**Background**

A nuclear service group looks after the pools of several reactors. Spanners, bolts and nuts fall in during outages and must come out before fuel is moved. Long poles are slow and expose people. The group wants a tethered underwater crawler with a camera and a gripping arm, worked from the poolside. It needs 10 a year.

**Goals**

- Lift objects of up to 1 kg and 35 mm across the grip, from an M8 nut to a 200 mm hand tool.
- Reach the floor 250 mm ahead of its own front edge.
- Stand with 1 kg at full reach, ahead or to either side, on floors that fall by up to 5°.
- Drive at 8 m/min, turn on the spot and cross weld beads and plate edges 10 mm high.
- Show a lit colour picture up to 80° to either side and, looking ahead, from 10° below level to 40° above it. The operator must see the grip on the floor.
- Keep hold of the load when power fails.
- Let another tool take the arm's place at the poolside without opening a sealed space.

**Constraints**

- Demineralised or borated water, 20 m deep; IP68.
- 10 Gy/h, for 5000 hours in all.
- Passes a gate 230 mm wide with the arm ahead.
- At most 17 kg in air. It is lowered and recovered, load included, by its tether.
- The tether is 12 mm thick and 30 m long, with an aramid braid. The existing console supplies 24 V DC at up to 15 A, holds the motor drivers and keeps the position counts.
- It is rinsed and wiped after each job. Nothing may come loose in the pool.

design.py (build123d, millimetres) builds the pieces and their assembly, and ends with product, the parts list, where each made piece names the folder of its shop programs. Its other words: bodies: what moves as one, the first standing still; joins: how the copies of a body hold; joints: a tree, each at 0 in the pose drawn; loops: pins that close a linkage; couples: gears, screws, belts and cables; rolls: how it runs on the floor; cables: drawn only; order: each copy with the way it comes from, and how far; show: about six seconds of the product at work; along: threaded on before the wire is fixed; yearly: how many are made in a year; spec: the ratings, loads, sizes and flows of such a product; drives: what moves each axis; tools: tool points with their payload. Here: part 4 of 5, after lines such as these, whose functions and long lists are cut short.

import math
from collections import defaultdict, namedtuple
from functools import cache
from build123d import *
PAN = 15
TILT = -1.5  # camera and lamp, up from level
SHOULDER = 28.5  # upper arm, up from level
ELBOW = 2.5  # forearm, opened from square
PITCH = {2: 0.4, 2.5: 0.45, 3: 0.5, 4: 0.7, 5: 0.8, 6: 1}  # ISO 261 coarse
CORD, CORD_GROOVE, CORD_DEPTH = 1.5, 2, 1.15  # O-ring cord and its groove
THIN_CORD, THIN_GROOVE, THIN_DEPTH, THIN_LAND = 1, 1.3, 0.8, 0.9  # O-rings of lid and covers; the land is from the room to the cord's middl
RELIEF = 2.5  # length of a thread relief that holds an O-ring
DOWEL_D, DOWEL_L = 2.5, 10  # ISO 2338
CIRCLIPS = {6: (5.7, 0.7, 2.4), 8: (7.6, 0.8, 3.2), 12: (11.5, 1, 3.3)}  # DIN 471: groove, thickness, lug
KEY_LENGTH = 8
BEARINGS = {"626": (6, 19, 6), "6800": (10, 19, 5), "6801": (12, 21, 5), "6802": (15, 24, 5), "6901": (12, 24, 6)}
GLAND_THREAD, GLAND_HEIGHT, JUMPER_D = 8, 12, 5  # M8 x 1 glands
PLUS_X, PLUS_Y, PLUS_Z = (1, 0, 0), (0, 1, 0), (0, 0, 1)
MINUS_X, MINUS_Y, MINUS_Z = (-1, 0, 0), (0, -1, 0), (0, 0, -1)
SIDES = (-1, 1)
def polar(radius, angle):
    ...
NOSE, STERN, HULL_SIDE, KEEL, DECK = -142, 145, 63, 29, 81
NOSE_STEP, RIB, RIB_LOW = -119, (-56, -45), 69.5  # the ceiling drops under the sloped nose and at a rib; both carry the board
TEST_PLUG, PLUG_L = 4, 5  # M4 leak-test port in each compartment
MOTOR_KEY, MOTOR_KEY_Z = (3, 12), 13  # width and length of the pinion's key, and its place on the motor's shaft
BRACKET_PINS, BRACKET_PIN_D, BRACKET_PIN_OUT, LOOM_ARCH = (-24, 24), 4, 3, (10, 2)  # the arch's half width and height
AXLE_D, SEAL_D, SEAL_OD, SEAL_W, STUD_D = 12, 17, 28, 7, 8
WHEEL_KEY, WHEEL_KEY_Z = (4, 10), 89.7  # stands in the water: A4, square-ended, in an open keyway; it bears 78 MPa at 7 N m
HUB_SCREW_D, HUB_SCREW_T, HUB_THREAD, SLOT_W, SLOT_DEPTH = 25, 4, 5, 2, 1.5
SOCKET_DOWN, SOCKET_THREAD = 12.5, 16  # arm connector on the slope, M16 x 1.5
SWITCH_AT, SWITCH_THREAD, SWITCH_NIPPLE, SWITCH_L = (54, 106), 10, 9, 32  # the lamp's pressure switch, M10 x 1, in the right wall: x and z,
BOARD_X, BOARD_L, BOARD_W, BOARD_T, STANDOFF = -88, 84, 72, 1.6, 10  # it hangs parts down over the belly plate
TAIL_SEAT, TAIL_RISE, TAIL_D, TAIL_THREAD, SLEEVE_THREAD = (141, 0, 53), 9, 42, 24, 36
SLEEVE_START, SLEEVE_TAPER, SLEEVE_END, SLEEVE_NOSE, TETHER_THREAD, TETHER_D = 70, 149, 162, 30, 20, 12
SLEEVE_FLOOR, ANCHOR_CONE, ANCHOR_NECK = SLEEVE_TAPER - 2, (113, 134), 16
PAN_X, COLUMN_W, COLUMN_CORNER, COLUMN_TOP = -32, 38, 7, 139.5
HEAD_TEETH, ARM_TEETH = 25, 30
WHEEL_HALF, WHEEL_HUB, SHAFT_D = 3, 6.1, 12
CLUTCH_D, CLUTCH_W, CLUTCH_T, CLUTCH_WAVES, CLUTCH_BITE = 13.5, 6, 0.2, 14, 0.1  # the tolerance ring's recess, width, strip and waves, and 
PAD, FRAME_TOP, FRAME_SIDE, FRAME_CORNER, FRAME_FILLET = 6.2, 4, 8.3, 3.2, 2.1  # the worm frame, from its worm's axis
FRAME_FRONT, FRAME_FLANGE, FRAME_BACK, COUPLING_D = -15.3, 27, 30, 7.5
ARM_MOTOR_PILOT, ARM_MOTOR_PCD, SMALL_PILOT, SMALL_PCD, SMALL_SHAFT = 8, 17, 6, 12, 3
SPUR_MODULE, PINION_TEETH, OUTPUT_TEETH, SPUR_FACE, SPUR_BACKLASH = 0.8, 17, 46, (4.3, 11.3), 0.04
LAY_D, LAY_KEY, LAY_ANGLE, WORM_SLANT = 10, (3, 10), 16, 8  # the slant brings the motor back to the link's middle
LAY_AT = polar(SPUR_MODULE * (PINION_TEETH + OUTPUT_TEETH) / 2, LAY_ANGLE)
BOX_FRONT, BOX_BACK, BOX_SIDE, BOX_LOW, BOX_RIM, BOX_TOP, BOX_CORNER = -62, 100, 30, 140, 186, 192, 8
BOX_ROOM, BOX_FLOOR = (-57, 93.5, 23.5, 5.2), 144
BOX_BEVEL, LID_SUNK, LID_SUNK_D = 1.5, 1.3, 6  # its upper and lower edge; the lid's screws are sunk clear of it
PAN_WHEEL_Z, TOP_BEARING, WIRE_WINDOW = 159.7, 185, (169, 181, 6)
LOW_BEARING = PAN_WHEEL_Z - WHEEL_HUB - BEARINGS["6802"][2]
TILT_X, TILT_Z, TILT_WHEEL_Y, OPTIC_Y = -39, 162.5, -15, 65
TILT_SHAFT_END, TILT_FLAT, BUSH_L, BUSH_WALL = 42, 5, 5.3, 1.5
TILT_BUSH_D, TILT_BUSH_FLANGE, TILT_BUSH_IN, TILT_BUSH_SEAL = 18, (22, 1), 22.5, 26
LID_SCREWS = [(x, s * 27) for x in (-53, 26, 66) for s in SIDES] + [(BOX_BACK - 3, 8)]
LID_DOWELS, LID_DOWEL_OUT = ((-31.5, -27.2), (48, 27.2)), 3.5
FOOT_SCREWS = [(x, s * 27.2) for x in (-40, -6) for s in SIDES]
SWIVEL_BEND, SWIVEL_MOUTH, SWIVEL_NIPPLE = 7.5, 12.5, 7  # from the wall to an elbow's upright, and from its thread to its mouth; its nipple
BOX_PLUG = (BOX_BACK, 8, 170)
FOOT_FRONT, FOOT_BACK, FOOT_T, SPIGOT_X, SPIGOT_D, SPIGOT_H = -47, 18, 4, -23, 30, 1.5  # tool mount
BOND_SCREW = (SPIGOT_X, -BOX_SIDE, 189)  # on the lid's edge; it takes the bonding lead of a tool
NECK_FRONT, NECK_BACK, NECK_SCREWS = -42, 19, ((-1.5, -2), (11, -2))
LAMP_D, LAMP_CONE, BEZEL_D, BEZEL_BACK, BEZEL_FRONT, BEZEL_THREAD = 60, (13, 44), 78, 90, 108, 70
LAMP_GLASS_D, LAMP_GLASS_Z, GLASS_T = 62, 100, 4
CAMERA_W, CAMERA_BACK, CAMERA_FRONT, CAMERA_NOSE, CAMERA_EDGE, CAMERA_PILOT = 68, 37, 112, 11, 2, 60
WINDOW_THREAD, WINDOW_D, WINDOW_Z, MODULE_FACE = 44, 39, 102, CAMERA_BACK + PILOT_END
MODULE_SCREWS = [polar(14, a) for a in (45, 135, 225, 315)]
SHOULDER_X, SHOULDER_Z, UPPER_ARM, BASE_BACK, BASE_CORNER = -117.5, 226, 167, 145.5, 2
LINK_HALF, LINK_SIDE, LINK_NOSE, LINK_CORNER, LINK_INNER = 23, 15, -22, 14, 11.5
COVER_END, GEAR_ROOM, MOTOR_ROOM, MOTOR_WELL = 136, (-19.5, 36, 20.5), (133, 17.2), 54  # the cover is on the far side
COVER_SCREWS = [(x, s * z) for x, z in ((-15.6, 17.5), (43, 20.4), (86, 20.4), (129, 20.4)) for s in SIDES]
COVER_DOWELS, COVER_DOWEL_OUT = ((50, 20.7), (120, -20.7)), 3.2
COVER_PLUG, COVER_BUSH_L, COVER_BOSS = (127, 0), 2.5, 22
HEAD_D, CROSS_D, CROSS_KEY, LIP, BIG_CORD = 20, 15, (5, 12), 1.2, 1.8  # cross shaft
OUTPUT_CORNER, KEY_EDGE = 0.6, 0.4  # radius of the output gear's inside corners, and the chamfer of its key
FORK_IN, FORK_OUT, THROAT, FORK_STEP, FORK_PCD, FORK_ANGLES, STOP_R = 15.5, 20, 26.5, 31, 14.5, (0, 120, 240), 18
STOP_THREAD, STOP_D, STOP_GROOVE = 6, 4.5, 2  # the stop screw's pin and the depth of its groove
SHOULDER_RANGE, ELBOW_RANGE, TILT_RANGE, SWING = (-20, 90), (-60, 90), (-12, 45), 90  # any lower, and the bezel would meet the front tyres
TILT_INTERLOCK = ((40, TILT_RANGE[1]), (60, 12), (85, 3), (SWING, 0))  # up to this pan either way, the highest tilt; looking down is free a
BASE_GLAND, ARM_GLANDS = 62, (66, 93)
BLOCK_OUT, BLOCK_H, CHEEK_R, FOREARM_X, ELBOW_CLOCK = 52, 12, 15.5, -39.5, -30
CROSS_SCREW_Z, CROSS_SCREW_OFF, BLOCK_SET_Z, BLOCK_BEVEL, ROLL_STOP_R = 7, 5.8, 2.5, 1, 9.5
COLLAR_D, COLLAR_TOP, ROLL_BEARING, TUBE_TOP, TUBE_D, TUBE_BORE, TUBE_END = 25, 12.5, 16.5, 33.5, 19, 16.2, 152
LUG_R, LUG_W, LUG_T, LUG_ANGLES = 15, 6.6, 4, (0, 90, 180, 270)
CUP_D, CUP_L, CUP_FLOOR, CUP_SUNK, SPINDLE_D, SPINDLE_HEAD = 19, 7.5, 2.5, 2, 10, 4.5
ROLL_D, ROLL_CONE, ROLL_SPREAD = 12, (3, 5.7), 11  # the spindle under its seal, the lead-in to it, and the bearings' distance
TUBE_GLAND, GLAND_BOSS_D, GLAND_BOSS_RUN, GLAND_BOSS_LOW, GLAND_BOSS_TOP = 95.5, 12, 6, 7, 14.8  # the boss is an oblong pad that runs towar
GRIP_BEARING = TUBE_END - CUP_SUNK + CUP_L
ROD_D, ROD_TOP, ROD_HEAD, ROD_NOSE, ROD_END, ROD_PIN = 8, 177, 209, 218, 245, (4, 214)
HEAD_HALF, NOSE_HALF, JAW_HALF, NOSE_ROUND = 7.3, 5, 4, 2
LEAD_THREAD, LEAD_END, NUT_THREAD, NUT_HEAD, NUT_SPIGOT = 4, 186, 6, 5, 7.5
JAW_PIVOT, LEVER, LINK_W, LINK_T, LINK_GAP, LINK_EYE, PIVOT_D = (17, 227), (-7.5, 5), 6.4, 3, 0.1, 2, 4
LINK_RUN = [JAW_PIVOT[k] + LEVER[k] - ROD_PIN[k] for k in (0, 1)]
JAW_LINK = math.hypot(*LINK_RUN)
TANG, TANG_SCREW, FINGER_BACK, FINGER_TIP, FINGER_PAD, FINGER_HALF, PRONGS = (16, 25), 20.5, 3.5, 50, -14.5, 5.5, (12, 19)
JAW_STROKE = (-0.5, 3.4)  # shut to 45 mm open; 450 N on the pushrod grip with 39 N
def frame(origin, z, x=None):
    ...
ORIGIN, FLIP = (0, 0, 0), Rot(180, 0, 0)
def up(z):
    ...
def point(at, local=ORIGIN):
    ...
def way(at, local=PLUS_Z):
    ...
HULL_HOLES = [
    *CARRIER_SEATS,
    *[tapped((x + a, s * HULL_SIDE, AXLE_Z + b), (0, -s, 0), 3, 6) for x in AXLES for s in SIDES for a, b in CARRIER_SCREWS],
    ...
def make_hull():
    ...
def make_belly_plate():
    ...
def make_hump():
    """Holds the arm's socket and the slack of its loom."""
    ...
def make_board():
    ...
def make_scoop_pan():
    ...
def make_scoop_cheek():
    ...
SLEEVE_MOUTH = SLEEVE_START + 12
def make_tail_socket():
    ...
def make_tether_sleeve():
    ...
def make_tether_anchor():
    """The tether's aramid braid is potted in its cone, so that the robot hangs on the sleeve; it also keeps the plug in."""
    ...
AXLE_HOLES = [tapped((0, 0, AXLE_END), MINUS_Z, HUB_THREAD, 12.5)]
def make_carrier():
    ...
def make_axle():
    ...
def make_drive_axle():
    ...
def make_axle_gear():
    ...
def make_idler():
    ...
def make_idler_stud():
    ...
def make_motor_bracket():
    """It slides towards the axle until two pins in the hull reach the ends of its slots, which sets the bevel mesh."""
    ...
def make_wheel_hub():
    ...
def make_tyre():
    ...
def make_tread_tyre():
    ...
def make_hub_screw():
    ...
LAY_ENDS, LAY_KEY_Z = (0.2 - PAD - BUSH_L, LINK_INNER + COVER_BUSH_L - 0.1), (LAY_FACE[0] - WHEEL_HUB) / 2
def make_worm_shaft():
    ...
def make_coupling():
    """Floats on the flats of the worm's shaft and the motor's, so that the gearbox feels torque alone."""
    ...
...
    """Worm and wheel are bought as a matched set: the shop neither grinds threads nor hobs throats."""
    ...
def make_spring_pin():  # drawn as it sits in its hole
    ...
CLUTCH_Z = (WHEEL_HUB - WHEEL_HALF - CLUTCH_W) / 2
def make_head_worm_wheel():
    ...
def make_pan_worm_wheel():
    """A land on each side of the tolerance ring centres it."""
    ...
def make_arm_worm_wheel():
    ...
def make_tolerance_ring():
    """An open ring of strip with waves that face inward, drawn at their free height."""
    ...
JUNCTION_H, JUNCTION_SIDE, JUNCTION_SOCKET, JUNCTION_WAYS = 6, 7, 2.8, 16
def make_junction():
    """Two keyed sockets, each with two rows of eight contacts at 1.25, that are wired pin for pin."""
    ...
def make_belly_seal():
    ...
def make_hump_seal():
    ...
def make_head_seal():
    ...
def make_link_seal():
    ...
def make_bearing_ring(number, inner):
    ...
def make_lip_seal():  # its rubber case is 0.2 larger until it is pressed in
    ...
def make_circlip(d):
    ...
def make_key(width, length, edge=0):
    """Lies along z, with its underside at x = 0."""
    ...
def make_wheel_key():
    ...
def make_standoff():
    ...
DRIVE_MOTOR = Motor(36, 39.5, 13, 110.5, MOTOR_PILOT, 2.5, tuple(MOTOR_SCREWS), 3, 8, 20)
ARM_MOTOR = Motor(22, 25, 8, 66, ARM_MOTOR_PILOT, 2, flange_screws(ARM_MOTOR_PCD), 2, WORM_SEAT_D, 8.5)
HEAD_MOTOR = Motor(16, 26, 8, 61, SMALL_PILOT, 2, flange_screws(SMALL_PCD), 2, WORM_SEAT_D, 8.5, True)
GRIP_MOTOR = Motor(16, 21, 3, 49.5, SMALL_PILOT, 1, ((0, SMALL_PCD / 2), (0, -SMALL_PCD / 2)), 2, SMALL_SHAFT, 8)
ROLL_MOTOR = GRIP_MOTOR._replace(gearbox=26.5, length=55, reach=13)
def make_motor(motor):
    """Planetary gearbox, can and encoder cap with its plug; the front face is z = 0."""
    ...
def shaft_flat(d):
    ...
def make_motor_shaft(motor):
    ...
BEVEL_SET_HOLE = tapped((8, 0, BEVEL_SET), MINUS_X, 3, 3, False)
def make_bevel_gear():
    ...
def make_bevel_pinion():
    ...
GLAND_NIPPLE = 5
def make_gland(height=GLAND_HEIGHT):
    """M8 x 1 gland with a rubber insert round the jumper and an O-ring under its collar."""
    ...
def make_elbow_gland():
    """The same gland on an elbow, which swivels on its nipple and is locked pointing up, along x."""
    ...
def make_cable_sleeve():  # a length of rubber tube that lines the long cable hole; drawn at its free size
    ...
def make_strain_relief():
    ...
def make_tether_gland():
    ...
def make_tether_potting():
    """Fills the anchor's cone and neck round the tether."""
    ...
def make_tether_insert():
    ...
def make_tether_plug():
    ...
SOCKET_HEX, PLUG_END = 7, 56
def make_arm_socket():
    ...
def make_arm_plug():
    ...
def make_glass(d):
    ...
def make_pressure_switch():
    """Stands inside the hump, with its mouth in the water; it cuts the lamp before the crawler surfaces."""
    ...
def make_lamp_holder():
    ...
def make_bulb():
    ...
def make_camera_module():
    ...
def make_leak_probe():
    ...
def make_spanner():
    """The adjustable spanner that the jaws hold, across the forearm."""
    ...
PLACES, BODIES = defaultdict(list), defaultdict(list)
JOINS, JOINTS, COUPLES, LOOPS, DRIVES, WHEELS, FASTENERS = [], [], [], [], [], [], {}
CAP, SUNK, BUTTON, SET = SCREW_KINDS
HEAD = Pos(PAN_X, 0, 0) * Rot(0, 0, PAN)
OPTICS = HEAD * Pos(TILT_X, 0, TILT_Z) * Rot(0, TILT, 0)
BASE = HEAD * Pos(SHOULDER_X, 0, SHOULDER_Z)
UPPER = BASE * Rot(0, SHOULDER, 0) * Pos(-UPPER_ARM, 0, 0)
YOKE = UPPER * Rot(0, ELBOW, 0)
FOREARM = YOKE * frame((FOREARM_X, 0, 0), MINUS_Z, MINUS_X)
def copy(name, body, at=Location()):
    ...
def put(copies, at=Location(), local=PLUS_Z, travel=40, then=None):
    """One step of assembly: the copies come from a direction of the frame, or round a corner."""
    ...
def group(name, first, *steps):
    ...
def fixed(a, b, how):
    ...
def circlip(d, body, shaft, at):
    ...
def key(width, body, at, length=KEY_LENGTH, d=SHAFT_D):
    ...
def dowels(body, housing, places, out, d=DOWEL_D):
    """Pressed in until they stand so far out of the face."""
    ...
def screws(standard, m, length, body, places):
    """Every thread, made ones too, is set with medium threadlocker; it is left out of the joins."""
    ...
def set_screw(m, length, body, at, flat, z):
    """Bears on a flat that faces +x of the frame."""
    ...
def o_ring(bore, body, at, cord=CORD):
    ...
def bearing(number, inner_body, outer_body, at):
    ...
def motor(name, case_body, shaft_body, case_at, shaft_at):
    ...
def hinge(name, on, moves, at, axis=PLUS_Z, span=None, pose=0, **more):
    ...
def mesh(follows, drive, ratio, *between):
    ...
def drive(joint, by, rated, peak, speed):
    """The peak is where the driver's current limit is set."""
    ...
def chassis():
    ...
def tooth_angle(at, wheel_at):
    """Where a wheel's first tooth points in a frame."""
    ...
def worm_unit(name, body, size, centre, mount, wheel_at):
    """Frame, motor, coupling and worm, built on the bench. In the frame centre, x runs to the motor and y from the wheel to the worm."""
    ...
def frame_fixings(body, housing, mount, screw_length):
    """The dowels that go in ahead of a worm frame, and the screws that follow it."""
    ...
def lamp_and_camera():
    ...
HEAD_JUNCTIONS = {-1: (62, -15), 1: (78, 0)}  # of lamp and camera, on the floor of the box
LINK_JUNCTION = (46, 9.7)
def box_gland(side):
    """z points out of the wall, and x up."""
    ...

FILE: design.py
def head():
    """Returns the steps of the open box, and those of the lid, which closes once lamp and camera are plugged in."""
    body, column = "head", Pos(PAN_X, 0, 0)
    box, lid = copy("Head box", body, HEAD), copy("Head lid", body, HEAD)
    hinge("pan", "chassis", body, column * up(PAN_WHEEL_Z), span=(-SWING, SWING), pose=PAN, after={"tilt": TILT_INTERLOCK[-1][1] - TILT})
    hinge("tilt", body, "optics", OPTICS, PLUS_Y, TILT_RANGE, TILT,
          interlock=[{"pan": [-pan - PAN, pan - PAN], "range": [TILT_RANGE[0] - TILT, highest - TILT]} for pan, highest in TILT_INTERLOCK])
    pan_centre, pan_wheel_at = HEAD * up(PAN_WHEEL_Z), column * up(PAN_WHEEL_Z) * FLIP
    pan_worm, pan_motor, pan_steps = worm_unit("pan", body, "Head", pan_centre, HEAD * PAN_MOUNT, pan_wheel_at)
    pan_dowels, pan_screws = frame_fixings(body, box, HEAD * PAN_MOUNT, HEAD_FRAME_SCREW)
    shaft = OPTICS * frame(ORIGIN, MINUS_Y, MINUS_Z)
    tilt_centre, tilt_wheel_at = HEAD * frame((TILT_X, TILT_WHEEL_Y, TILT_Z), MINUS_Y, PLUS_X), shaft * up(-TILT_WHEEL_Y) * FLIP
    tilt_worm, tilt_motor, tilt_steps = worm_unit("tilt", body, "Head", tilt_centre, HEAD * TILT_MOUNT, tilt_wheel_at)
    tilt_dowels, tilt_screws = frame_fixings(body, lid, HEAD * TILT_MOUNT, HEAD_FRAME_SCREW)
    pan_wheel, tilt_wheel = copy("Pan worm wheel", "chassis", pan_wheel_at), copy("Head worm wheel", "optics", tilt_wheel_at)
    clutch = copy("Tolerance ring", "chassis", pan_wheel_at * up(CLUTCH_Z))
    fixed(clutch, pan_wheel, "press"), fixed(clutch, "Column-1", "press")
    for name, worm, wheel, unit in (("pan", pan_worm, pan_wheel, pan_motor), ("tilt", tilt_worm, tilt_wheel, tilt_motor)):
        mesh(f"{name} worm", name, -HEAD_TEETH, worm, wheel)
        drive(name, unit, 2.3, 3.4, 11)
    ends, tilt_shaft, top_bearing = (shaft, shaft * FLIP), copy("Tilt shaft", "optics", shaft), bearing("6800", "chassis", body, column * up(TOP_BEARING))
    fixed(top_bearing[1], lid, "press")
    bushes = []
    for name, end in zip(("lamp bush", "camera bush"), ends):
        bush = fixed(copy("Tilt bush", body, end), box, "press")
        bushes += [group(name, bush, put(o_ring(15.5, body, end * up(TILT_BUSH_SEAL + 1)), end, MINUS_Z)), put(f"@{name}", end, travel=25)]
    return [
        group("head box", box, put(o_ring(PAN_D, body, column * up(PAN_SEAL + 1)), local=MINUS_Z, travel=10), put(tilt_wheel),
              group("tilt shaft", tilt_shaft, put(key(3, "optics", shaft * up(TILT_KEY)), shaft, PLUS_X, 10),
                    *[put(o_ring(9.5, "optics", end * up(TILT_SEAL)), end, travel=20) for end in ends]),
              put("@tilt shaft", shaft, travel=80),
              put([circlip(SHAFT_D, "optics", tilt_shaft, shaft * up(z) * Rot(0, 0, 90)) for z in (TILT_CLIPS[0] - 1, TILT_CLIPS[1])], shaft, MINUS_X, 40),
              *bushes, pan_dowels, dowels(body, box, [HEAD * Pos(x, y, BOX_RIM) for x, y in LID_DOWELS], LID_DOWEL_OUT),
              put([fixed(copy("Junction", body, HEAD * Pos(x, y, BOX_FLOOR)), box, "glue") for x, y in HEAD_JUNCTIONS.values()], travel=50),
              *[put(copy("Elbow gland", body, box_gland(s)), box_gland(s), travel=10) for s in SIDES],
              put(copy("Test plug", body, HEAD * frame(BOX_PLUG, PLUS_X)), HEAD, PLUS_X, 10)),
        put("@head box", travel=60), put(bearing("6802", "chassis", body, column * up(LOW_BEARING)), travel=50),
        group("pan wheel", pan_wheel, put(clutch, travel=10)),
        group("pan drive", *pan_steps, put("@pan wheel", pan_centre, MINUS_Y, 20)), put("@pan drive", travel=50), pan_screws,
        put(circlip(SHAFT_D, "chassis", "Column-1", column * up(PAN_CLIP))),
    ], [
        group("lid", lid, put(top_bearing, local=MINUS_Z), put(copy("Head seal", body, HEAD * up(BOX_RIM + THIN_DEPTH / 2)), local=MINUS_Z),
              tilt_dowels, group("tilt drive", *tilt_steps), put("@tilt drive", local=MINUS_Z), tilt_screws,
              screws(BUTTON, 2.5, 5, body, [HEAD * frame(BOND_SCREW, MINUS_Y)])),
        put("@lid"), screws(SUNK, 2.5, 10, body, [HEAD * Pos(x, y, BOX_TOP - LID_SUNK) for x, y in LID_SCREWS])]


def link_joint(name, piece, body, link, worm_side, moves, fork, clock, torques, glands):
    """The drive inside a link and the screws of the fork on its cross shaft; returns the steps of each."""
    housing, cover, lay_body = copy(piece, body, link), copy(f"{piece} cover", body, link), f"{name} lay shaft"
    centre, mount, across = link * lay_centre(worm_side), link * link_mount(worm_side), link * frame(ORIGIN, PLUS_Y, PLUS_X)
    shaft = fork * frame(ORIGIN, PLUS_Y, (polar(1, clock)[0], 0, polar(1, clock)[1]))
    towards, lay_seat = worm_side * LAY_ANGLE, across * Pos(LAY_AT[0], worm_side * LAY_AT[1], 0)
    lay = lay_seat * Rot(0, 0, towards + 180 + (180 - (tooth_angle(across, shaft) - towards) * OUTPUT_TEETH) / PINION_TEETH)
    worm, unit, bench = worm_unit(name, body, "Arm", centre, mount, lay)
    frame_dowels, frame_screws = frame_fixings(body, housing, mount, LINK_FRAME_SCREW)
    wheel, pinion, cross = copy("Arm worm wheel", lay_body, lay), copy("Lay shaft", lay_body, lay), copy("Cross shaft", moves, shaft)
    output = fixed(copy("Output gear", moves, shaft), cross, "glue")
    seal = (PAD + BUSH_L + LINK_SIDE - LIP) / 2
    hinge(lay_body, body, lay_body, lay)
    mesh(lay_body, name, -OUTPUT_TEETH / PINION_TEETH, pinion, output)
    mesh(f"{name} worm", lay_body, -worm_side * ARM_TEETH, worm, wheel)
    drive(name, unit, *torques, 11)
    inside = group(
        f"{name} link", housing,
        put(o_ring(HEAD_D, body, across * up(-seal), BIG_CORD), across),
        put([fixed(copy(f"Bush {d}", body, at * up(-PAD - BUSH_L)), housing, "press") for d, at in ((HEAD_D, across), (LAY_D, lay_seat))], across),
        frame_dowels, dowels(body, housing, [link * frame((x, LINK_INNER, z), PLUS_Y) for x, z in COVER_DOWELS], COVER_DOWEL_OUT),
        group(lay_body, pinion, put(key(LAY_KEY[0], lay_body, lay * up(LAY_KEY_Z), LAY_KEY[1], LAY_D), lay, PLUS_X, 10), put(wheel, lay, MINUS_Z)),
        group(f"{name} gears", *bench, put(f"@{lay_body}", centre, MINUS_Y, 20)), put(f"@{name} gears", across), frame_screws,
        group(f"{name} shaft", cross, put(key(CROSS_KEY[0], moves, shaft, CROSS_KEY[1], CROSS_D), shaft, PLUS_X, 10), put(output, shaft)), put(f"@{name} shaft", across),
        put(fixed(copy("Junction", body, across * Pos(LINK_JUNCTION[0], worm_side * LINK_JUNCTION[1], -PAD)), housing, "glue"), across),
        *[put(copy("Cable gland", body, link * gland), link * gland, travel=10) for gland in glands],
        group(f"{name} cover", cover, put(o_ring(CROSS_D, body, across * up(seal), BIG_CORD), across, MINUS_Z),
              put(copy("Link seal", body, across * up(LINK_INNER + THIN_DEPTH / 2)), across, MINUS_Z),
              put([fixed(copy(bush, body, at), cover, "press") for bush, at in ((f"Bush {CROSS_D}", across * up(PAD)), ("Cover bush", lay_seat * up(LINK_INNER)))], across, MINUS_Z)),
        put(f"@{name} cover", across), screws(SUNK, 2, 8, body, [link * frame((x, LINK_SIDE, z), PLUS_Y) for x, z in COVER_SCREWS]),
        put(copy("Test plug", body, link * frame((COVER_PLUG[0], LINK_SIDE, COVER_PLUG[1]), PLUS_Y)), across, travel=10))
    fastening = [screws(SUNK, 3, 10, moves, [shaft * Pos(*polar(FORK_PCD / 2, a), -FORK_OUT) * FLIP for a in FORK_ANGLES]),
                 screws(SUNK, 4, 12, moves, [shaft * up(FORK_OUT)])]
    return housing, inside, fastening


def stop_screw(body, fork):
    at = fork * frame((-STOP_R, -FORK_OUT, 0), PLUS_Y)
    return put(copy("Stop screw", body, at), at, MINUS_Z, 10)


def jaw(name, piece, pad_piece, at):
    """A finger on its bell crank between two legs, and a link from the pushrod on each face."""
    pivot = at * Pos(JAW_PIVOT[0], 0, JAW_PIVOT[1])
    finger = copy(piece, name, pivot)
    JOINTS.append({"name": name, "type": "hinge", "on": "forearm", "moves": name, "at": point(pivot), "axis": way(at, PLUS_Y)})
    pad = fixed(copy(pad_piece, name, pivot * frame((FINGER_PAD, 0, 0), PLUS_X, PLUS_Z)), finger, "glue")
    steps = [group(name, copy("Knuckle", name, pivot), put(finger, at, PLUS_X), screws(SUNK, 3, 8, name, [pivot * frame((FINGER_BACK, 0, TANG_SCREW), PLUS_X)]),
                   put(pad, at, MINUS_X, 10)),
             put(f"@{name}", at, PLUS_X)]
    for k, s in enumerate(SIDES, 1):
        link, face = f"{name} link {k}", (0, s, 0)
        pin = at * frame((ROD_PIN[0], s * JAW_HALF, ROD_PIN[1]), face, (LINK_RUN[0], 0, LINK_RUN[1]))
        hinge(link, "pushrod", link, pin)
        LOOPS.append({"between": [link, name], "at": point(pin, (JAW_LINK, 0, 0)), "axis": way(pin)})
        steps += [put(copy("Jaw link", link, pin * up(LINK_GAP)), pin, travel=20),
                  put([copy("Pivot screw", name, pivot * frame((0, s * JAW_HALF, 0), face)), copy("Pivot screw", "pushrod", pin),
                       copy("Pivot screw", name, pin * Pos(JAW_LINK, 0, 0))], pin, travel=12)]
    return finger, steps


def cup_and_motor(name, piece, kind, shaft_body, at, set_z):
    """A motor screwed to the cup that holds its bearing down, and the set screw on its shaft."""
    cup, unit = copy(piece, "forearm", at), motor(kind, "forearm", shaft_body, at, at)
    return cup, unit, [group(name, cup, put(unit, at, MINUS_Z), screws(SUNK, 2, 6, "forearm", [at * Pos(x, y, CUP_FLOOR) for x, y in GRIP_MOTOR.screws])),
                       put(f"@{name}", at, MINUS_Z), set_screw(2.5, 3, shaft_body, at, shaft_flat(SMALL_SHAFT), set_z)]

def forearm():
    body, block, at = "forearm", "elbow block", FOREARM
    collar, tube, gripper = copy("Roll collar", body, at), copy("Forearm tube", body, at), copy("Gripper body", body, at)
    roll_cup, roll_motor, roll_steps = cup_and_motor("roll motor", "Roll cup", "Roll motor", block, at * up(ROLL_FACE) * FLIP, ROLL_FACE - ROLL_SET_Z)
    grip_cup, grip_motor, grip_steps = cup_and_motor("grip motor", "Motor cup", "Grip motor", "lead screw", at * up(TUBE_END - CUP_SUNK), CUP_SET_Z)
    fixed(roll_cup, collar, "press"), fixed(grip_cup, gripper, "press")
    screw, nut, boss = copy("Lead screw", "lead screw", at), copy("Grip nut", "pushrod", at), at * frame((0, 0, TUBE_GLAND), MINUS_X, PLUS_Z)
    spindle = copy("Roll spindle", block, at)
    hinge("wrist", block, body, at * up(ROLL_BEARING), span=(-SWING, SWING))
    hinge("lead screw", body, "lead screw", at * up(GRIP_BEARING))
    JOINTS.append({"name": "jaws", "type": "slide", "on": body, "moves": "pushrod", "at": point(at * up(ROD_SEAL)), "axis": way(at), "range": list(JAW_STROKE)})
    mesh("lead screw", "jaws", -360 / PITCH[LEAD_THREAD], screw, nut)
    drive("wrist", roll_motor, 0.5, 0.7, 60)
    drive("jaws", grip_motor, 450, 500, 1)
    jaws = [jaw("finger", "Finger", "Finger pad", at), jaw("fork", "Forked finger", "Fork pad", at * Rot(0, 0, 180))]
    return group(
        "forearm", tube,
        put(fixed(copy("Gland boss", body, boss), tube, "weld"), boss),
        group("roll drive", spindle,
              put(bearing("6801", block, body, at * up(ROLL_BEARING)), at, MINUS_Z, 50), put(bearing("6800", block, body, at * up(ROLL_SHOULDERS[1])), at), *roll_steps),
        group("collar", collar, put(fixed(copy("Stop pin 2x4", body, at * Pos(ROLL_STOP_R, 0, COLLAR_TOP - 1.7)), collar, "press"), at, MINUS_Z, 10),
              put(o_ring(ROLL_D, body, at * up(ROLL_SEAL + 1)), at, MINUS_Z, 10),
              put("@roll drive", at, travel=60), put(o_ring(COLLAR_BORE, body, at * up(TUBE_TOP - THIN_DEPTH / 2), THIN_CORD), at, travel=60)),
        put("@collar", at, MINUS_Z, 60), screws(CAP, 2.5, 8, body, [at * Pos(x, y, TUBE_TOP - LUG_T) * FLIP for x, y in LUGS]),
        group("grip drive", screw, put(bearing("626", "lead screw", body, at * up(GRIP_BEARING)), at),
              put(circlip(LEAD_SEAT_D, "lead screw", screw, at * up(LEAD_CLIP)), at), *grip_steps),
        group("pushrod", copy("Pushrod", "pushrod", at), put(nut, at, MINUS_Z)),
        group("gripper", gripper, put(o_ring(ROD_D, body, at * up(ROD_SEAL + 1)), at), put(fixed(copy("Rod bush", body, at * up(ROD_GUIDE)), gripper, "press"), at),
              put("@grip drive", at, MINUS_Z), put("@pushrod", at, travel=70),
              put(o_ring(19.5, body, at * up(TUBE_END + CORD_DEPTH / 2)), at, MINUS_Z, 60), *jaws[0][1], *jaws[1][1],
              *[screws(BUTTON, 2.5, 5, body, [at * seat for seat in pair]) for pair in YOKE_SCREWS]),
        put("@gripper", at, travel=60),
        *[put(screws(CAP, 2.5, 10, body, [at * Pos(x, y, TUBE_END - LUG_T) * FLIP])["put"], at, MINUS_Z, 12, way(at, (2 * x, 2 * y, 0))) for x, y in LUGS],
        put(copy("Cable gland", body, boss * up(GLAND_BOSS_TOP)), boss, travel=10)), [finger for finger, _ in jaws]


def arm():
    shoulder, foot, block = UPPER * Pos(UPPER_ARM, 0, 0), HEAD * up(BOX_TOP), "elbow block"
    hinge("shoulder", "head", "upper arm", BASE, PLUS_Y, SHOULDER_RANGE, SHOULDER)
    hinge("elbow", "upper arm", block, UPPER, PLUS_Y, ELBOW_RANGE, ELBOW)
    housing, base, base_fork = link_joint("shoulder", "Arm base", "head", BASE, -1, "upper arm", shoulder, 0, (8, 9.5),
                                          [Pos(BASE_GLAND, 0, LINK_HALF), frame((BASE_BACK, 0, 0), PLUS_X)])
    _, link, link_fork = link_joint("elbow", "Upper arm", "upper arm", UPPER, 1, block, YOKE, ELBOW_CLOCK, (6, 6.5),
                                    [Pos(x, 0, -LINK_HALF) * FLIP for x in ARM_GLANDS])
    yoke = copy("Elbow yoke", block, YOKE)
    lower, fingers = forearm()
    sleeve_at = BASE * frame((MOTOR_ROOM[0], 0, 0), PLUS_X)
    base["steps"].insert(1, put(fixed(copy("Cable sleeve", "head", sleeve_at), housing, "press"), sleeve_at))
    spanner = copy("Spanner", "spanner", FOREARM)
    JOINTS.append({"name": "spanner", "type": "slide", "on": "forearm", "moves": "spanner", "at": point(FOREARM * up(JAW_PIVOT[1] + FINGER_TIP)), "axis": way(FOREARM),
                   "range": [0, 40], "loose": True})
    return [
        base, link, lower,
        group("arm", "@shoulder link",
              put(copy("Arm foot", "head", foot), local=MINUS_Z), screws(SUNK, 4, 12, "head", [foot * Pos(x, y, 0) * FLIP for x, y in NECK_SCREWS]),
              put("@elbow link", UPPER, MINUS_X, 60), *base_fork, stop_screw("upper arm", shoulder),
              put(yoke, YOKE * Rot(0, -ELBOW_CLOCK, 0), MINUS_X, 60), *link_fork, stop_screw(block, YOKE), put("@forearm", FOREARM),
              screws(SUNK, 3, 25, block, [YOKE * frame((FOREARM_X + s * CROSS_SCREW_OFF, -LINK_SIDE, CROSS_SCREW_Z), MINUS_Y) for s in SIDES]),
              set_screw(4, 8, block, FOREARM, SPINDLE_FLAT, -BLOCK_SET_Z)),
        put("@arm"), put([copy("Foot screw", "head", foot * Pos(x, y, FOOT_T)) for x, y in FOOT_SCREWS], travel=18)], put(spanner, FOREARM)


hull_steps, wheel_steps = chassis()
(head_steps, lid_steps), optic_steps = head(), lamp_and_camera()
arm_steps, pick_up = arm()
ORDER = [*hull_steps, *head_steps, *optic_steps, *lid_steps, *arm_steps, *wheel_steps, pick_up]

if __name__ == "__main__":
    assembly = Compound(children=[
        *[at * make_hull() for at in PLACES["Hull"]],  # Hull
        *[at * make_column() for at in PLACES["Column"]],  # Column
        *[at * make_hump() for at in PLACES["Hump"]],  # Hump
        *[at * make_carrier() for at in PLACES["Axle carrier"]],  # Axle carrier
        *[at * make_axle() for at in PLACES["Axle"]],  # Axle
        *[at * make_axle_gear() for at in PLACES["Axle gear"]],  # Axle gear
        *[at * make_wheel_hub() for at in PLACES["Wheel hub"]],  # Wheel hub
        *[at * make_tyre() for at in PLACES["Tyre"]],  # Tyre
        *[at * make_hub_screw() for at in PLACES["Hub screw"]],  # Hub screw
        *[at * make_tread_tyre() for at in PLACES["Tread tyre"]],  # Tread tyre
        *[at * make_drive_axle() for at in PLACES["Drive axle"]],  # Drive axle
        *[at * make_idler() for at in PLACES["Idler"]],  # Idler
        *[at * make_idler_stud() for at in PLACES["Idler stud"]],  # Idler stud
        *[at * make_tail_socket() for at in PLACES["Tail socket"]],  # Tail socket
        *[at * make_tether_anchor() for at in PLACES["Tether anchor"]],  # Tether anchor
        *[at * make_belly_plate() for at in PLACES["Belly plate"]],  # Belly plate
        *[at * make_scoop_pan() for at in PLACES["Scoop pan"]],  # Scoop pan
        *[at * make_scoop_cheek() for at in PLACES["Scoop cheek"]],  # Scoop cheek
        *[at * make_motor_bracket() for at in PLACES["Motor bracket"]],  # Motor bracket
        *[at * make_board() for at in PLACES["Distribution board"]],  # Distribution board
        *[at * make_tether_sleeve() for at in PLACES["Tether sleeve"]],  # Tether sleeve
        *[at * make_head_box() for at in PLACES["Head box"]],  # Head box
        *[at * make_head_lid() for at in PLACES["Head lid"]],  # Head lid
        *[at * make_worm_shaft() for at in PLACES["Worm shaft"]],  # Worm shaft
        *[at * make_coupling() for at in PLACES["Coupling"]],  # Coupling
        *[at * make_head_worm_frame() for at in PLACES["Head worm frame"]],  # Head worm frame
        *[at * make_tilt_shaft() for at in PLACES["Tilt shaft"]],  # Tilt shaft
        *[at * make_tilt_bush() for at in PLACES["Tilt bush"]],  # Tilt bush
        *[at * make_lamp_body() for at in PLACES["Lamp body"]],  # Lamp body
        *[at * make_camera_tail() for at in PLACES["Camera tail"]],  # Camera tail
        *[at * make_reflector() for at in PLACES["Reflector"]],  # Reflector
        *[at * make_lamp_gasket() for at in PLACES["Lamp gasket"]],  # Lamp gasket
        *[at * make_bezel() for at in PLACES["Bezel"]],  # Bezel
        *[at * make_end_cap() for at in PLACES["End cap"]],  # End cap
        *[at * make_camera_housing() for at in PLACES["Camera housing"]],  # Camera housing
        *[at * make_window_gasket() for at in PLACES["Window gasket"]],  # Window gasket
        *[at * make_window_ring() for at in PLACES["Window ring"]],  # Window ring
        *[at * make_tilt_clamp() for at in PLACES["Tilt clamp"]],  # Tilt clamp
        *[at * make_arm_base() for at in PLACES["Arm base"]],  # Arm base
        *[at * make_link_cover(-1) for at in PLACES["Arm base cover"]],  # Arm base cover
        *[at * make_link_cover(1) for at in PLACES["Upper arm cover"]],  # Upper arm cover
        *[at * make_lay_shaft() for at in PLACES["Lay shaft"]],  # Lay shaft
        *[at * make_output_gear() for at in PLACES["Output gear"]],  # Output gear
        *[at * make_bush(HEAD_D) for at in PLACES["Bush 20"]],  # Bush 20
        *[at * make_cross_shaft() for at in PLACES["Cross shaft"]],  # Cross shaft
        *[at * make_arm_worm_frame() for at in PLACES["Arm worm frame"]],  # Arm worm frame
        *[at * make_bush(CROSS_D) for at in PLACES["Bush 15"]],  # Bush 15
        *[at * make_bush(LAY_D) for at in PLACES["Bush 10"]],  # Bush 10
        *[at * make_bush(LAY_D, COVER_BUSH_L) for at in PLACES["Cover bush"]],  # Cover bush
        *[at * make_upper_arm() for at in PLACES["Upper arm"]],  # Upper arm
        *[at * make_elbow_yoke() for at in PLACES["Elbow yoke"]],  # Elbow yoke
        *[at * make_roll_collar() for at in PLACES["Roll collar"]],  # Roll collar
        *[at * make_forearm_tube() for at in PLACES["Forearm tube"]],  # Forearm tube
        *[at * make_gripper_body() for at in PLACES["Gripper body"]],  # Gripper body
        *[at * make_motor_cup() for at in PLACES["Motor cup"]],  # Motor cup
        *[at * make_roll_cup() for at in PLACES["Roll cup"]],  # Roll cup
        *[at * make_rod_bush() for at in PLACES["Rod bush"]],  # Rod bush
        *[at * make_lead_screw() for at in PLACES["Lead screw"]],  # Lead screw
        *[at * make_grip_nut() for at in PLACES["Grip nut"]],  # Grip nut
        *[at * make_roll_spindle() for at in PLACES["Roll spindle"]],  # Roll spindle
        *[at * make_finger() for at in PLACES["Finger"]],  # Finger
        *[at * make_knuckle() for at in PLACES["Knuckle"]],  # Knuckle
        *[at * make_jaw_link() for at in PLACES["Jaw link"]],  # Jaw link
        *[at * make_forked_finger() for at in PLACES["Forked finger"]],  # Forked finger
        *[at * make_grip_pad(FINGER_HALF) for at in PLACES["Finger pad"]],  # Finger pad
        *[at * make_grip_pad(PRONGS[1]) for at in PLACES["Fork pad"]],  # Fork pad
        *[at * make_gland_boss() for at in PLACES["Gland boss"]],  # Gland boss
        *[at * make_pushrod() for at in PLACES["Pushrod"]],  # Pushrod
        *[at * make_arm_foot() for at in PLACES["Arm foot"]],  # Arm foot
        *[at * make_stop_screw() for at in PLACES["Stop screw"]],  # Stop screw
        *[at * make_motor(ARM_MOTOR) for at in PLACES["Arm motor"]],  # Arm motor
        *[at * make_motor_shaft(ARM_MOTOR) for at in PLACES["Arm motor shaft"]],  # Arm motor shaft
        *[at * make_arm_plug() for at in PLACES["Arm plug"]],  # Arm plug
        *[at * make_arm_socket() for at in PLACES["Arm socket"]],  # Arm socket
        *[at * make_bearing_ring("6800", True) for at in PLACES["Bearing 6800 inner ring"]],  # Bearing 6800 inner ring
        *[at * make_bearing_ring("6800", False) for at in PLACES["Bearing 6800 outer ring"]],  # Bearing 6800 outer ring
        *[at * make_bearing_ring("6802", True) for at in PLACES["Bearing 6802 inner ring"]],  # Bearing 6802 inner ring
        *[at * make_bearing_ring("6802", False) for at in PLACES["Bearing 6802 outer ring"]],  # Bearing 6802 outer ring
        *[at * make_bearing_ring("6901", True) for at in PLACES["Bearing 6901 inner ring"]],  # Bearing 6901 inner ring
        *[at * make_bearing_ring("6901", False) for at in PLACES["Bearing 6901 outer ring"]],  # Bearing 6901 outer ring
        *[at * make_bearing_ring("626", True) for at in PLACES["Bearing 626 inner ring"]],  # Bearing 626 inner ring
        *[at * make_bearing_ring("626", False) for at in PLACES["Bearing 626 outer ring"]],  # Bearing 626 outer ring
        *[at * make_bearing_ring("6801", True) for at in PLACES["Bearing 6801 inner ring"]],  # Bearing 6801 inner ring
        *[at * make_bearing_ring("6801", False) for at in PLACES["Bearing 6801 outer ring"]],  # Bearing 6801 outer ring
        *[at * make_belly_seal() for at in PLACES["Belly seal"]],  # Belly seal
        *[at * make_bevel_gear() for at in PLACES["Bevel gear"]],  # Bevel gear
        *[at * make_bevel_pinion() for at in PLACES["Bevel pinion"]],  # Bevel pinion
        *[at * make_bulb() for at in PLACES["Bulb"]],  # Bulb
        *[at * make_gland() for at in PLACES["Cable gland"]],  # Cable gland
        *[at * make_cable_sleeve() for at in PLACES["Cable sleeve"]],  # Cable sleeve
        *[at * make_camera_module() for at in PLACES["Camera module"]],  # Camera module
        *[at * make_glass(WINDOW_D) for at in PLACES["Camera window"]],  # Camera window
        *[at * make_circlip(6) for at in PLACES["Circlip 6"]],  # Circlip 6
        *[at * make_circlip(12) for at in PLACES["Circlip 12"]],  # Circlip 12
        *[at * make_circlip(8) for at in PLACES["Circlip 8"]],  # Circlip 8
        *[at * make_motor(DRIVE_MOTOR) for at in PLACES["Drive motor"]],  # Drive motor
        *[at * make_motor_shaft(DRIVE_MOTOR) for at in PLACES["Drive motor shaft"]],  # Drive motor shaft
        *[at * make_gland(6) for at in PLACES["Feed-through"]],  # Feed-through
        *[at * make_elbow_gland() for at in PLACES["Elbow gland"]],  # Elbow gland
        *[at * make_motor(GRIP_MOTOR) for at in PLACES["Grip motor"]],  # Grip motor
        *[at * make_motor_shaft(GRIP_MOTOR) for at in PLACES["Grip motor shaft"]],  # Grip motor shaft
        *[at * make_motor(HEAD_MOTOR) for at in PLACES["Head motor"]],  # Head motor
        *[at * make_motor_shaft(HEAD_MOTOR) for at in PLACES["Head motor shaft"]],  # Head motor shaft
        *[at * make_head_seal() for at in PLACES["Head seal"]],  # Head seal
        *[at * make_hump_seal() for at in PLACES["Hump seal"]],  # Hump seal
        *[at * make_junction() for at in PLACES["Junction"]],  # Junction
        *[at * make_key(3, KEY_LENGTH) for at in PLACES["Key 3x8"]],  # Key 3x8
        *[at * make_key(*LAY_KEY) for at in PLACES["Key 3x10"]],  # Key 3x10
        *[at * make_key(*MOTOR_KEY) for at in PLACES["Key 3x12"]],  # Key 3x12
        *[at * make_key(4, KEY_LENGTH) for at in PLACES["Key 4x8"]],  # Key 4x8
        *[at * make_key(*CROSS_KEY, KEY_EDGE) for at in PLACES["Key 5x12"]],  # Key 5x12
        *[at * make_wheel_key() for at in PLACES["Wheel key"]],  # Wheel key
        *[at * make_glass(LAMP_GLASS_D) for at in PLACES["Lamp glass"]],  # Lamp glass
        *[at * make_lamp_holder() for at in PLACES["Lamp holder"]],  # Lamp holder
        *[at * make_leak_probe() for at in PLACES["Leak probe"]],  # Leak probe
        *[at * make_link_seal() for at in PLACES["Link seal"]],  # Link seal
        *[at * make_lip_seal() for at in PLACES["Lip seal"]],  # Lip seal
        *[at * make_foot_screw() for at in PLACES["Foot screw"]],  # Foot screw
        *[at * make_pivot_screw() for at in PLACES["Pivot screw"]],  # Pivot screw
        *[at * make_pressure_switch() for at in PLACES["Pressure switch"]],  # Pressure switch
        *[at * make_motor(ROLL_MOTOR) for at in PLACES["Roll motor"]],  # Roll motor
        *[at * make_motor_shaft(ROLL_MOTOR) for at in PLACES["Roll motor shaft"]],  # Roll motor shaft
        *[at * make_spanner() for at in PLACES["Spanner"]],  # Spanner
        *[at * make_standoff() for at in PLACES["Standoff"]],  # Standoff
        *[at * make_dowel(2, 4) for at in PLACES["Stop pin 2x4"]],  # Stop pin 2x4
        *[at * make_dowel(3, 8) for at in PLACES["Stop pin 3x8"]],  # Stop pin 3x8
        *[at * make_strain_relief() for at in PLACES["Strain relief"]],  # Strain relief
        *[at * make_test_plug() for at in PLACES["Test plug"]],  # Test plug
        *[at * make_tether_gland() for at in PLACES["Tether gland"]],  # Tether gland
        *[at * make_tether_insert() for at in PLACES["Tether insert"]],  # Tether insert
        *[at * make_tether_plug() for at in PLACES["Tether plug"]],  # Tether plug
        *[at * make_tether_potting() for at in PLACES["Tether potting"]],  # Tether potting
        *[at * make_thrust_washer() for at in PLACES["Thrust washer"]],  # Thrust washer
        *[at * make_worm() for at in PLACES["Worm"]],  # Worm
        *[at * make_head_worm_wheel() for at in PLACES["Head worm wheel"]],  # Head worm wheel
        *[at * make_pan_worm_wheel() for at in PLACES["Pan worm wheel"]],  # Pan worm wheel
        *[at * make_tolerance_ring() for at in PLACES["Tolerance ring"]],  # Tolerance ring
        *[at * make_arm_worm_wheel() for at in PLACES["Arm worm wheel"]],  # Arm worm wheel
        *[at * make_spring_pin() for at in PLACES["Spring pin"]],  # Spring pin
        *[at * make_dowel(DOWEL_D, DOWEL_L) for at in PLACES["Dowel 2.5x10"]],  # Dowel 2.5x10
        *[at * make_dowel(BRACKET_PIN_D, DOWEL_L) for at in PLACES["Dowel 4x10"]],  # Dowel 4x10
        *[at * make_screw(BUTTON, 3, 12) for at in PLACES["Button screw M3x12"]],  # Button screw M3x12
        *[at * make_screw(BUTTON, 2.5, 5) for at in PLACES["Button screw M2.5x5"]],  # Button screw M2.5x5
        *[at * make_screw(CAP, 4, 6) for at in PLACES["Cap screw M4x6"]],  # Cap screw M4x6
        *[at * make_screw(CAP, 2.5, 10) for at in PLACES["Cap screw M2.5x10"]],  # Cap screw M2.5x10
        *[at * make_screw(CAP, 2.5, 6) for at in PLACES["Cap screw M2.5x6"]],  # Cap screw M2.5x6
        *[at * make_screw(CAP, 2.5, 8) for at in PLACES["Cap screw M2.5x8"]],  # Cap screw M2.5x8
        *[at * make_screw(CAP, 2, 6) for at in PLACES["Cap screw M2x6"]],  # Cap screw M2x6
        *[at * make_screw(CAP, 3, 10) for at in PLACES["Cap screw M3x10"]],  # Cap screw M3x10
        *[at * make_screw(CAP, 3, 12) for at in PLACES["Cap screw M3x12"]],  # Cap screw M3x12
        *[at * make_screw(CAP, 3, 16) for at in PLACES["Cap screw M3x16"]],  # Cap screw M3x16
        *[at * make_screw(CAP, 3, 6) for at in PLACES["Cap screw M3x6"]],  # Cap screw M3x6
        *[at * make_screw(CAP, 3, 8) for at in PLACES["Cap screw M3x8"]],  # Cap screw M3x8
        *[at * make_screw(CAP, 4, 12) for at in PLACES["Cap screw M4x12"]],  # Cap screw M4x12
        *[at * make_screw(CAP, 4, 40) for at in PLACES["Cap screw M4x40"]],  # Cap screw M4x40
        *[at * make_screw(SUNK, 2.5, 8) for at in PLACES["Countersunk screw M2.5x8"]],  # Countersunk screw M2.5x8
        *[at * make_screw(SUNK, 2.5, 10) for at in PLACES["Countersunk screw M2.5x10"]],  # Countersunk screw M2.5x10
        *[at * make_screw(SUNK, 2.5, 14) for at in PLACES["Countersunk screw M2.5x14"]],  # Countersunk screw M2.5x14
        *[at * make_screw(SUNK, 2.5, 16) for at in PLACES["Countersunk screw M2.5x16"]],  # Countersunk screw M2.5x16
        *[at * make_screw(SUNK, 2, 6) for at in PLACES["Countersunk screw M2x6"]],  # Countersunk screw M2x6
        *[at * make_screw(SUNK, 2, 8) for at in PLACES["Countersunk screw M2x8"]],  # Countersunk screw M2x8
        *[at * make_screw(SUNK, 3, 10) for at in PLACES["Countersunk screw M3x10"]],  # Countersunk screw M3x10
        *[at * make_screw(SUNK, 3, 25) for at in PLACES["Countersunk screw M3x25"]],  # Countersunk screw M3x25
        *[at * make_screw(SUNK, 3, 8) for at in PLACES["Countersunk screw M3x8"]],  # Countersunk screw M3x8
        *[at * make_screw(SUNK, 4, 12) for at in PLACES["Countersunk screw M4x12"]],  # Countersunk screw M4x12
        *[at * make_o_ring(12) for at in PLACES["O-ring 12x1.5"]],  # O-ring 12x1.5
        *[at * make_o_ring(15) for at in PLACES["O-ring 15x1.5"]],  # O-ring 15x1.5
        *[at * make_o_ring(21, THIN_CORD) for at in PLACES["O-ring 21x1"]],  # O-ring 21x1
        *[at * make_o_ring(15, BIG_CORD) for at in PLACES["O-ring 15x1.8"]],  # O-ring 15x1.8
        *[at * make_o_ring(15.5) for at in PLACES["O-ring 15.5x1.5"]],  # O-ring 15.5x1.5
        *[at * make_o_ring(19.5) for at in PLACES["O-ring 19.5x1.5"]],  # O-ring 19.5x1.5
        *[at * make_o_ring(20, BIG_CORD) for at in PLACES["O-ring 20x1.8"]],  # O-ring 20x1.8
        *[at * make_o_ring(22) for at in PLACES["O-ring 22x1.5"]],  # O-ring 22x1.5
        *[at * make_o_ring(27.5) for at in PLACES["O-ring 27.5x1.5"]],  # O-ring 27.5x1.5
        *[at * make_o_ring(32) for at in PLACES["O-ring 32x1.5"]],  # O-ring 32x1.5
        *[at * make_o_ring(34) for at in PLACES["O-ring 34x1.5"]],  # O-ring 34x1.5
        *[at * make_o_ring(39) for at in PLACES["O-ring 39x1.5"]],  # O-ring 39x1.5
        *[at * make_o_ring(55) for at in PLACES["O-ring 55x1.5"]],  # O-ring 55x1.5
        *[at * make_o_ring(62) for at in PLACES["O-ring 62x1.5"]],  # O-ring 62x1.5
        *[at * make_o_ring(8) for at in PLACES["O-ring 8x1.5"]],  # O-ring 8x1.5
        *[at * make_o_ring(9.5) for at in PLACES["O-ring 9.5x1.5"]],  # O-ring 9.5x1.5
        *[at * make_screw(SET, 2.5, 3) for at in PLACES["Set screw M2.5x3"]],  # Set screw M2.5x3
        *[at * make_screw(SET, 3, 3) for at in PLACES["Set screw M3x3"]],  # Set screw M3x3
        *[at * make_screw(SET, 4, 6) for at in PLACES["Set screw M4x6"]],  # Set screw M4x6
        *[at * make_screw(SET, 4, 8) for at in PLACES["Set screw M4x8"]],  # Set screw M4x8
    ])

# ================================================================ product
ALLOY, STAINLESS, FREE_STAINLESS = "aluminium 6061-T6", "stainless steel 316", "stainless steel 303"
STEEL, CASE_STEEL, BRONZE, EPDM, PPSU = "alloy steel 42CrMo4", "case-hardening steel 16MnCr5", "phosphor bronze", "rubber EPDM", "PPSU"
# It is meant for 10 Gy/h, 50 kGy in 5000 hours. Of the polymers in the pressure wall, PPSU bears 1 MGy, and EPDM and polyurethane half of that
# The bars are 316 cold-drawn, 42CrMo4 quenched and tempered, and hard-drawn CuSn8; only their grades are listed
BLACK, BRIGHT, POLISHED = "#15171c anodised aluminium", "polished aluminium", "polished stainless steel"
MADE = {
    (ALLOY, BLACK): ("Hull", "Hump", "Wheel hub", "Arm foot", "Arm base", "Upper arm", "Arm base cover", "Upper arm cover", "Elbow yoke", "Roll collar", "Forearm tube",
                     "Gland boss", "Gripper body", "Finger", "Forked finger"),
    (ALLOY, BRIGHT): ("Head box", "Head lid", "Tilt clamp", "Lamp body", "Bezel", "Reflector", "End cap", "Camera housing", "Camera tail"),
    (ALLOY, "aluminium"): ("Motor bracket", "Motor cup", "Roll cup"),
    (STAINLESS, POLISHED): ("Column", "Hub screw", "Window ring", "Scoop pan", "Scoop cheek"),
    (STAINLESS, "stainless steel"): ("Belly plate", "Tail socket", "Tether sleeve", "Tether anchor", "Axle carrier", "Axle", "Drive axle", "Idler stud", "Tilt shaft",
                                     "Cross shaft", "Roll spindle", "Pushrod", "Knuckle", "Stop screw"),
    (FREE_STAINLESS, "stainless steel"): ("Lead screw",),
    (STEEL, "blackened steel"): ("Axle gear", "Worm shaft", "Coupling"),
    (CASE_STEEL, "blackened steel"): ("Lay shaft", "Output gear"),
    ("nickel silver", "nickel"): ("Jaw link",),
    (BRONZE, "bronze"): ("Idler", "Head worm frame", "Arm worm frame", "Bush 10", "Bush 15", "Bush 20", "Cover bush", "Grip nut"),
    (PPSU, "black plastic"): ("Tilt bush", "Rod bush"),
    (EPDM, "black rubber"): ("Tyre", "Tread tyre", "Lamp gasket", "Window gasket", "Finger pad", "Fork pad"),
    ("FR4", "green plastic"): ("Distribution board",),
}


def thread(male, d, pitch, start, end, at=(0, 0)):
    return {"male": male, "d": d, "pitch": pitch, "from": [*at, start], "to": [*at, end]}


def hole_thread(hole):
    return {"male": False, "d": hole.d, "pitch": hole.pitch, "from": list(hole.at), "to": [a + hole.depth * w for a, w in zip(hole.at, hole.way)]}

THREADS = {
    "Hull": [hole_thread(HULL_HOLES[-1])],
    "Tail socket": [thread(True, TAIL_THREAD, 1.5, -11, -RELIEF), thread(True, SLEEVE_THREAD, 1.5, SLEEVE_START + RELIEF, SLEEVE_MOUTH)],
    "Tether sleeve": [thread(False, SLEEVE_THREAD, 1.5, SLEEVE_START + RELIEF, SLEEVE_START + 14), thread(False, TETHER_THREAD, 1.5, SLEEVE_FLOOR, SLEEVE_END)],
    "Axle": [hole_thread(AXLE_HOLES[0])], "Drive axle": [hole_thread(AXLE_HOLES[0])], "Hub screw": [thread(True, HUB_THREAD, PITCH[HUB_THREAD], -11, -2)],
    "Lamp body": [thread(True, BEZEL_THREAD, 1, BEZEL_BACK + 1, LAMP_RIM)], "Bezel": [thread(False, BEZEL_THREAD, 1, BEZEL_BACK, LAMP_GLASS_Z + 1)],
    "Camera housing": [thread(False, WINDOW_THREAD, 1, WINDOW_RING_Z + 1, CAMERA_FRONT)],
    "Window ring": [thread(True, WINDOW_THREAD, 1, WINDOW_RING_Z, CAMERA_FRONT)],
    "Stop screw": [thread(True, STOP_THREAD, PITCH[STOP_THREAD], 0, STOP_SHANK)],
    "Lead screw": [thread(True, LEAD_THREAD, PITCH[LEAD_THREAD], LEAD_CLIP + 4.5, LEAD_END)],
    "Grip nut": [hole_thread(NUT_HOLES[0]), thread(True, NUT_THREAD, 0.75, ROD_TOP + 1.2, ROD_TOP + NUT_SPIGOT)], "Pushrod": [hole_thread(ROD_HOLES[0])],
}


def bought(name, material, finish=None, grams=None, **more):
    return {"bought": name, "material": material, "finish": finish or material, **({"grams": grams} if grams else {}), **more}


def gear_motor(piece, name, kind, grams, shaft_grams):
    threads = [thread(False, kind.m, PITCH[kind.m], 0, -2.3 * kind.m, at) for at in kind.screws]
    return {piece: bought(name, "steel", grams=grams, threads=threads), f"{piece} shaft": bought(name, "steel", grams=shaft_grams)}


GLAND_THREADS = [thread(True, GLAND_THREAD, 1, 0, -GLAND_NIPPLE)]
TETHER_CONNECTOR = "circular connector, size 26, 55 keyed contacts of 5 A"
BOUGHT = {
    **{piece: {"bought": name, **({} if name.startswith("ORING") else {"finish": "stainless steel"})} for piece, name in FASTENERS.items()},
    **{f"Bearing {number} {ring} ring": {"bought": f"BEARING {number}"} for number in BEARINGS for ring in ("inner", "outer")},
    **{f"Stop pin {size}": {"bought": f"ISO2338 {size}", "material": STAINLESS, "finish": "stainless steel"} for size in ("3x8", "2x4")},  # A4: they stand in the water
    f"Dowel {DOWEL_D}x{DOWEL_L}": {"bought": f"ISO2338 {DOWEL_D}x{DOWEL_L}", "material": STAINLESS, "finish": "stainless steel"},  # A4: those of lid and covers lie outside the O-rings
    f"Dowel {BRACKET_PIN_D}x{DOWEL_L}": {"bought": f"ISO2338 {BRACKET_PIN_D}x{DOWEL_L}"},
    **{f"Circlip {d}": bought(f"shaft circlip DIN 471 {d} x {thick}, groove {groove} x {thick + 0.1:.1f}", "spring steel", "blackened steel", flexible=True)
       for d, (groove, thick, _) in CIRCLIPS.items()},
    **{f"Key {w}x{length}": bought(f"round-ended shaft key, {w} square and {length} long, steel C45, to DIN 6885", "steel")
       for w, length in ((3, KEY_LENGTH), (4, KEY_LENGTH), LAY_KEY, MOTOR_KEY, CROSS_KEY)},
    "Wheel key": bought(f"square-ended shaft key, {WHEEL_KEY[0]} square and {WHEEL_KEY[1]} long, stainless A4, to DIN 6885 B", STAINLESS, "stainless steel"),
    "Worm": bought("worm, module 0.8, one start, right hand, pitch diameter 10, bore 5, case-hardened and ground", "steel"),
    **{f"{size} worm wheel": bought(f"throated worm wheel, module 0.8, {teeth} teeth, bore {bore} with keyway, CuSn12Ni", "bronze")
       for size, teeth, bore in (("Head", HEAD_TEETH, SHAFT_D), ("Arm", ARM_TEETH, LAY_D))},
    "Pan worm wheel": bought(f"throated worm wheel, module 0.8, {HEAD_TEETH} teeth, bore {SHAFT_D} recessed for a tolerance ring, CuSn12Ni", "bronze"),
    "Tolerance ring": bought(f"tolerance ring AN {SHAFT_D} x {CLUTCH_W}, torque-limiting, slips at 4 to 5.5 N m", "stainless spring steel 301", "stainless steel", flexible=True),
    "Spring pin": bought("spring pin ISO 8752, 1.5 x 8", "spring steel", "blackened steel"),
    "Junction": bought(f"wire-to-wire coupler, two keyed sockets of {JUNCTION_WAYS} contacts, 2 A, self-adhesive", "PA6", "white plastic", 1.8),
    "Thrust washer": bought("hardened shim ring 5 x 8 x 1", "steel"),
    **gear_motor("Drive motor", "planetary gear motor 36 mm, 24 V 24 W, 100:1, 60 rpm, 3 N m, keyed shaft, encoder", DRIVE_MOTOR, 409, 11),
    **gear_motor("Arm motor", "planetary gear motor 22 mm, 24 V 20 W, 72:1, 150 rpm, 0.8 N m, encoder", ARM_MOTOR, 129, 1.1),
    **gear_motor("Head motor", "planetary gear motor 16 mm, 24 V 4.5 W, 246:1, 46 rpm, 0.45 N m, encoder", HEAD_MOTOR, 60, 1),
    **gear_motor("Roll motor", "planetary gear motor 16 mm, 24 V 3 W, 400:1, 15 rpm, 0.5 N m, encoder", ROLL_MOTOR, 55, 0.6),
    **gear_motor("Grip motor", "planetary gear motor 16 mm, 24 V 3 W, 100:1, 90 rpm, 0.2 N m, encoder", GRIP_MOTOR, 49, 0.6),
    "Bevel gear": bought("bevel gear, module 1, 40 teeth, bore 12 with keyway, 16MnCr5, case-hardened", "steel"),
    "Bevel pinion": bought("bevel gear, module 1, 20 teeth, bore 8 with keyway, 16MnCr5, case-hardened", "steel", threads=[hole_thread(BEVEL_SET_HOLE)]),
    "Lip seal": bought(f"rotary shaft seal {SEAL_D} x {SEAL_OD} x {SEAL_W}, for 5 bar, with a stainless spring", EPDM, "black rubber"),
    "Belly seal": bought("O-ring 234 x 1.5, EPDM", EPDM, "black rubber"),
    "Hump seal": bought("O-ring 114 x 1.5, EPDM", EPDM, "black rubber"),
    "Head seal": bought("O-ring 119 x 1, EPDM", EPDM, "black rubber"),
    "Link seal": bought("O-ring 115 x 1, EPDM", EPDM, "black rubber"),
    "Standoff": bought("brass board spacer M3 x 10, male and female", "brass", threads=[thread(True, 3, 0.5, 0, -6), thread(False, 3, 0.5, STANDOFF, STANDOFF - 6)]),
    "Pivot screw": bought("low-head shoulder screw 4 x 3.2, M3, A4", "stainless steel", threads=[thread(True, 3, 0.5, 0, -3.6)]),
    "Foot screw": bought("socket cap screw M3 x 16 with captive washer, A4", "stainless steel", threads=[thread(True, 3, 0.5, 0, FOOT_WASHER[1] - FOOT_SCREW_L)]),
    "Test plug": bought("sealing screw M4 x 5 with bonded seal, A4", "stainless steel", threads=[thread(True, TEST_PLUG, 0.7, 0, -PLUG_L)]),
    "Cable gland": bought("cable gland M8 x 1, IP68 to 5 bar, with support sleeve, for 5 mm", "brass", "black plastic", threads=GLAND_THREADS),
    "Feed-through": bought("low cable gland M8 x 1, IP68 to 5 bar, with support sleeve, for 5 mm", "stainless steel", threads=GLAND_THREADS),
    "Elbow gland": bought("swivel elbow cable gland M8 x 1, IP68 to 5 bar, with support sleeve, for 5 mm", "stainless steel",
                          threads=[thread(True, GLAND_THREAD, 1, 0, -SWIVEL_NIPPLE)]),
    "Cable sleeve": bought("rubber grommet sleeve 7.3 x 5.2 x 7.5", EPDM, "black rubber"), "Strain relief": bought("strain relief bush 9 x 6.2", EPDM, "black rubber"),
    "Tether gland": bought("cable gland M20 x 1.5, IP68, for cable of 12 mm", "stainless steel", threads=[thread(True, TETHER_THREAD, 1.5, 0, -9)]),
    "Tether potting": bought("polyurethane potting compound, 6 ml", "polyurethane rubber", "black rubber", 6),
    "Tether insert": bought(TETHER_CONNECTOR, "PBT-GF30", "black plastic", 18), "Tether plug": bought(TETHER_CONNECTOR, "PBT-GF30", "black plastic", 22),
    "Arm socket": bought("underwater bulkhead connector M16 x 1.5, 19 keyed contacts of 3 A", "stainless steel", grams=32,
                         threads=[thread(True, SOCKET_THREAD, 1.5, 0, -8), thread(True, SOCKET_THREAD, 1.5, SOCKET_HEX, SOCKET_HEX + 10)]),
    "Arm plug": bought("underwater cable plug M16 x 1.5, 19 keyed contacts of 3 A", "stainless steel", grams=45,
                       threads=[thread(False, SOCKET_THREAD, 1.5, SOCKET_HEX, SOCKET_HEX + 10.5)]),
    "Lamp glass": bought("toughened borosilicate disc 62 x 4", "glass", "clear"), "Camera window": bought("non-browning glass disc 39 x 4", "glass", "clear"),
    "Lamp holder": bought("ceramic lamp holder GY6.35, 250 V 10 A", "ceramic", "white plastic", 8), "Bulb": bought("halogen bulb GY6.35, 24 V 35 W", "glass", "clear", 3),
    "Camera module": bought("colour camera module 38 x 38 with lens, 12 V 2 W", "aluminium", "black plastic", 70,
                            threads=[thread(False, 3, 0.5, 0, 6, at) for at in MODULE_SCREWS]),
    "Leak probe": bought("leak probe, two electrodes on a pad, 5 V", "FR4", "green plastic", 2),
    "Pressure switch": bought("pressure switch M10 x 1 with bonded seal, EPDM membrane, for 5 bar, opens at 0.3 bar and closes by 0.5, 24 V 5 A", "stainless steel", grams=60,
                              threads=[thread(True, SWITCH_THREAD, 1, 0, -SWITCH_NIPPLE)]),
    "Spanner": bought("adjustable spanner, 200 mm", "steel", "chrome", prop=True),
}


def run(body, at, *stations):
    """Stations of a cable on one body: a point of the frame, or a point and the cable's direction there."""
    return [(body, point(at, s[0]), way(at, s[1])) if len(s) == 2 else (body, point(at, s), None) for s in stations]


def cable(d, finish, *runs):
    stations = [station for part in runs for station in part]
    through = []
    for k, (body, at, direction) in enumerate(stations):
        if direction is None:
            before, here, after = [Vector(stations[k + step][1]) for step in (-1, 0, 1)]
            direction = (here - before).normalized() + (after - here).normalized()
        through.append([body, at, [round(v, 4) for v in Vector(direction).normalized()]])
    return {"d": d, "finish": finish, "through": through}


WORLD, PALE, WIRE = Location(), "#d9d4dc plastic", "black plastic"
BOARD_FRONT, BOARD_BACK, PLUG_Z = BOARD_X - BOARD_L / 2 + 6, BOARD_X + BOARD_L / 2 - 6, RIB_LOW - STANDOFF - BOARD_T - 3
GLAND_OUT = LINK_HALF + GLAND_HEIGHT
HEAD_SOCKET = (FRAME_BACK + HEAD_MOTOR.length - HEAD_MOTOR.encoder / 2, 0, HEAD_MOTOR.d / 2 - 2.5)  # in a worm frame's coordinates
ARM_SOCKET = (FRAME_BACK + ARM_MOTOR.length - 1, 0, 0)
LOOM_Z, WINDOW_MIDDLE = KEEL + 3.3, (WIRE_WINDOW[0] + WIRE_WINDOW[1]) / 2
LEAD_BEND, LOOP_RISE = 9, 32  # bend of the leads in the head; a jumper of lamp or camera rises so far over their axis before it arches
BIGHT_START, BIGHT_BEND, BIGHT_DEPTH, BIGHT_SLANT = (13, 17, WINDOW_MIDDLE + 1.5), 11, 30, 25  # the leads' slack for the pan, which hangs under the tilt motor
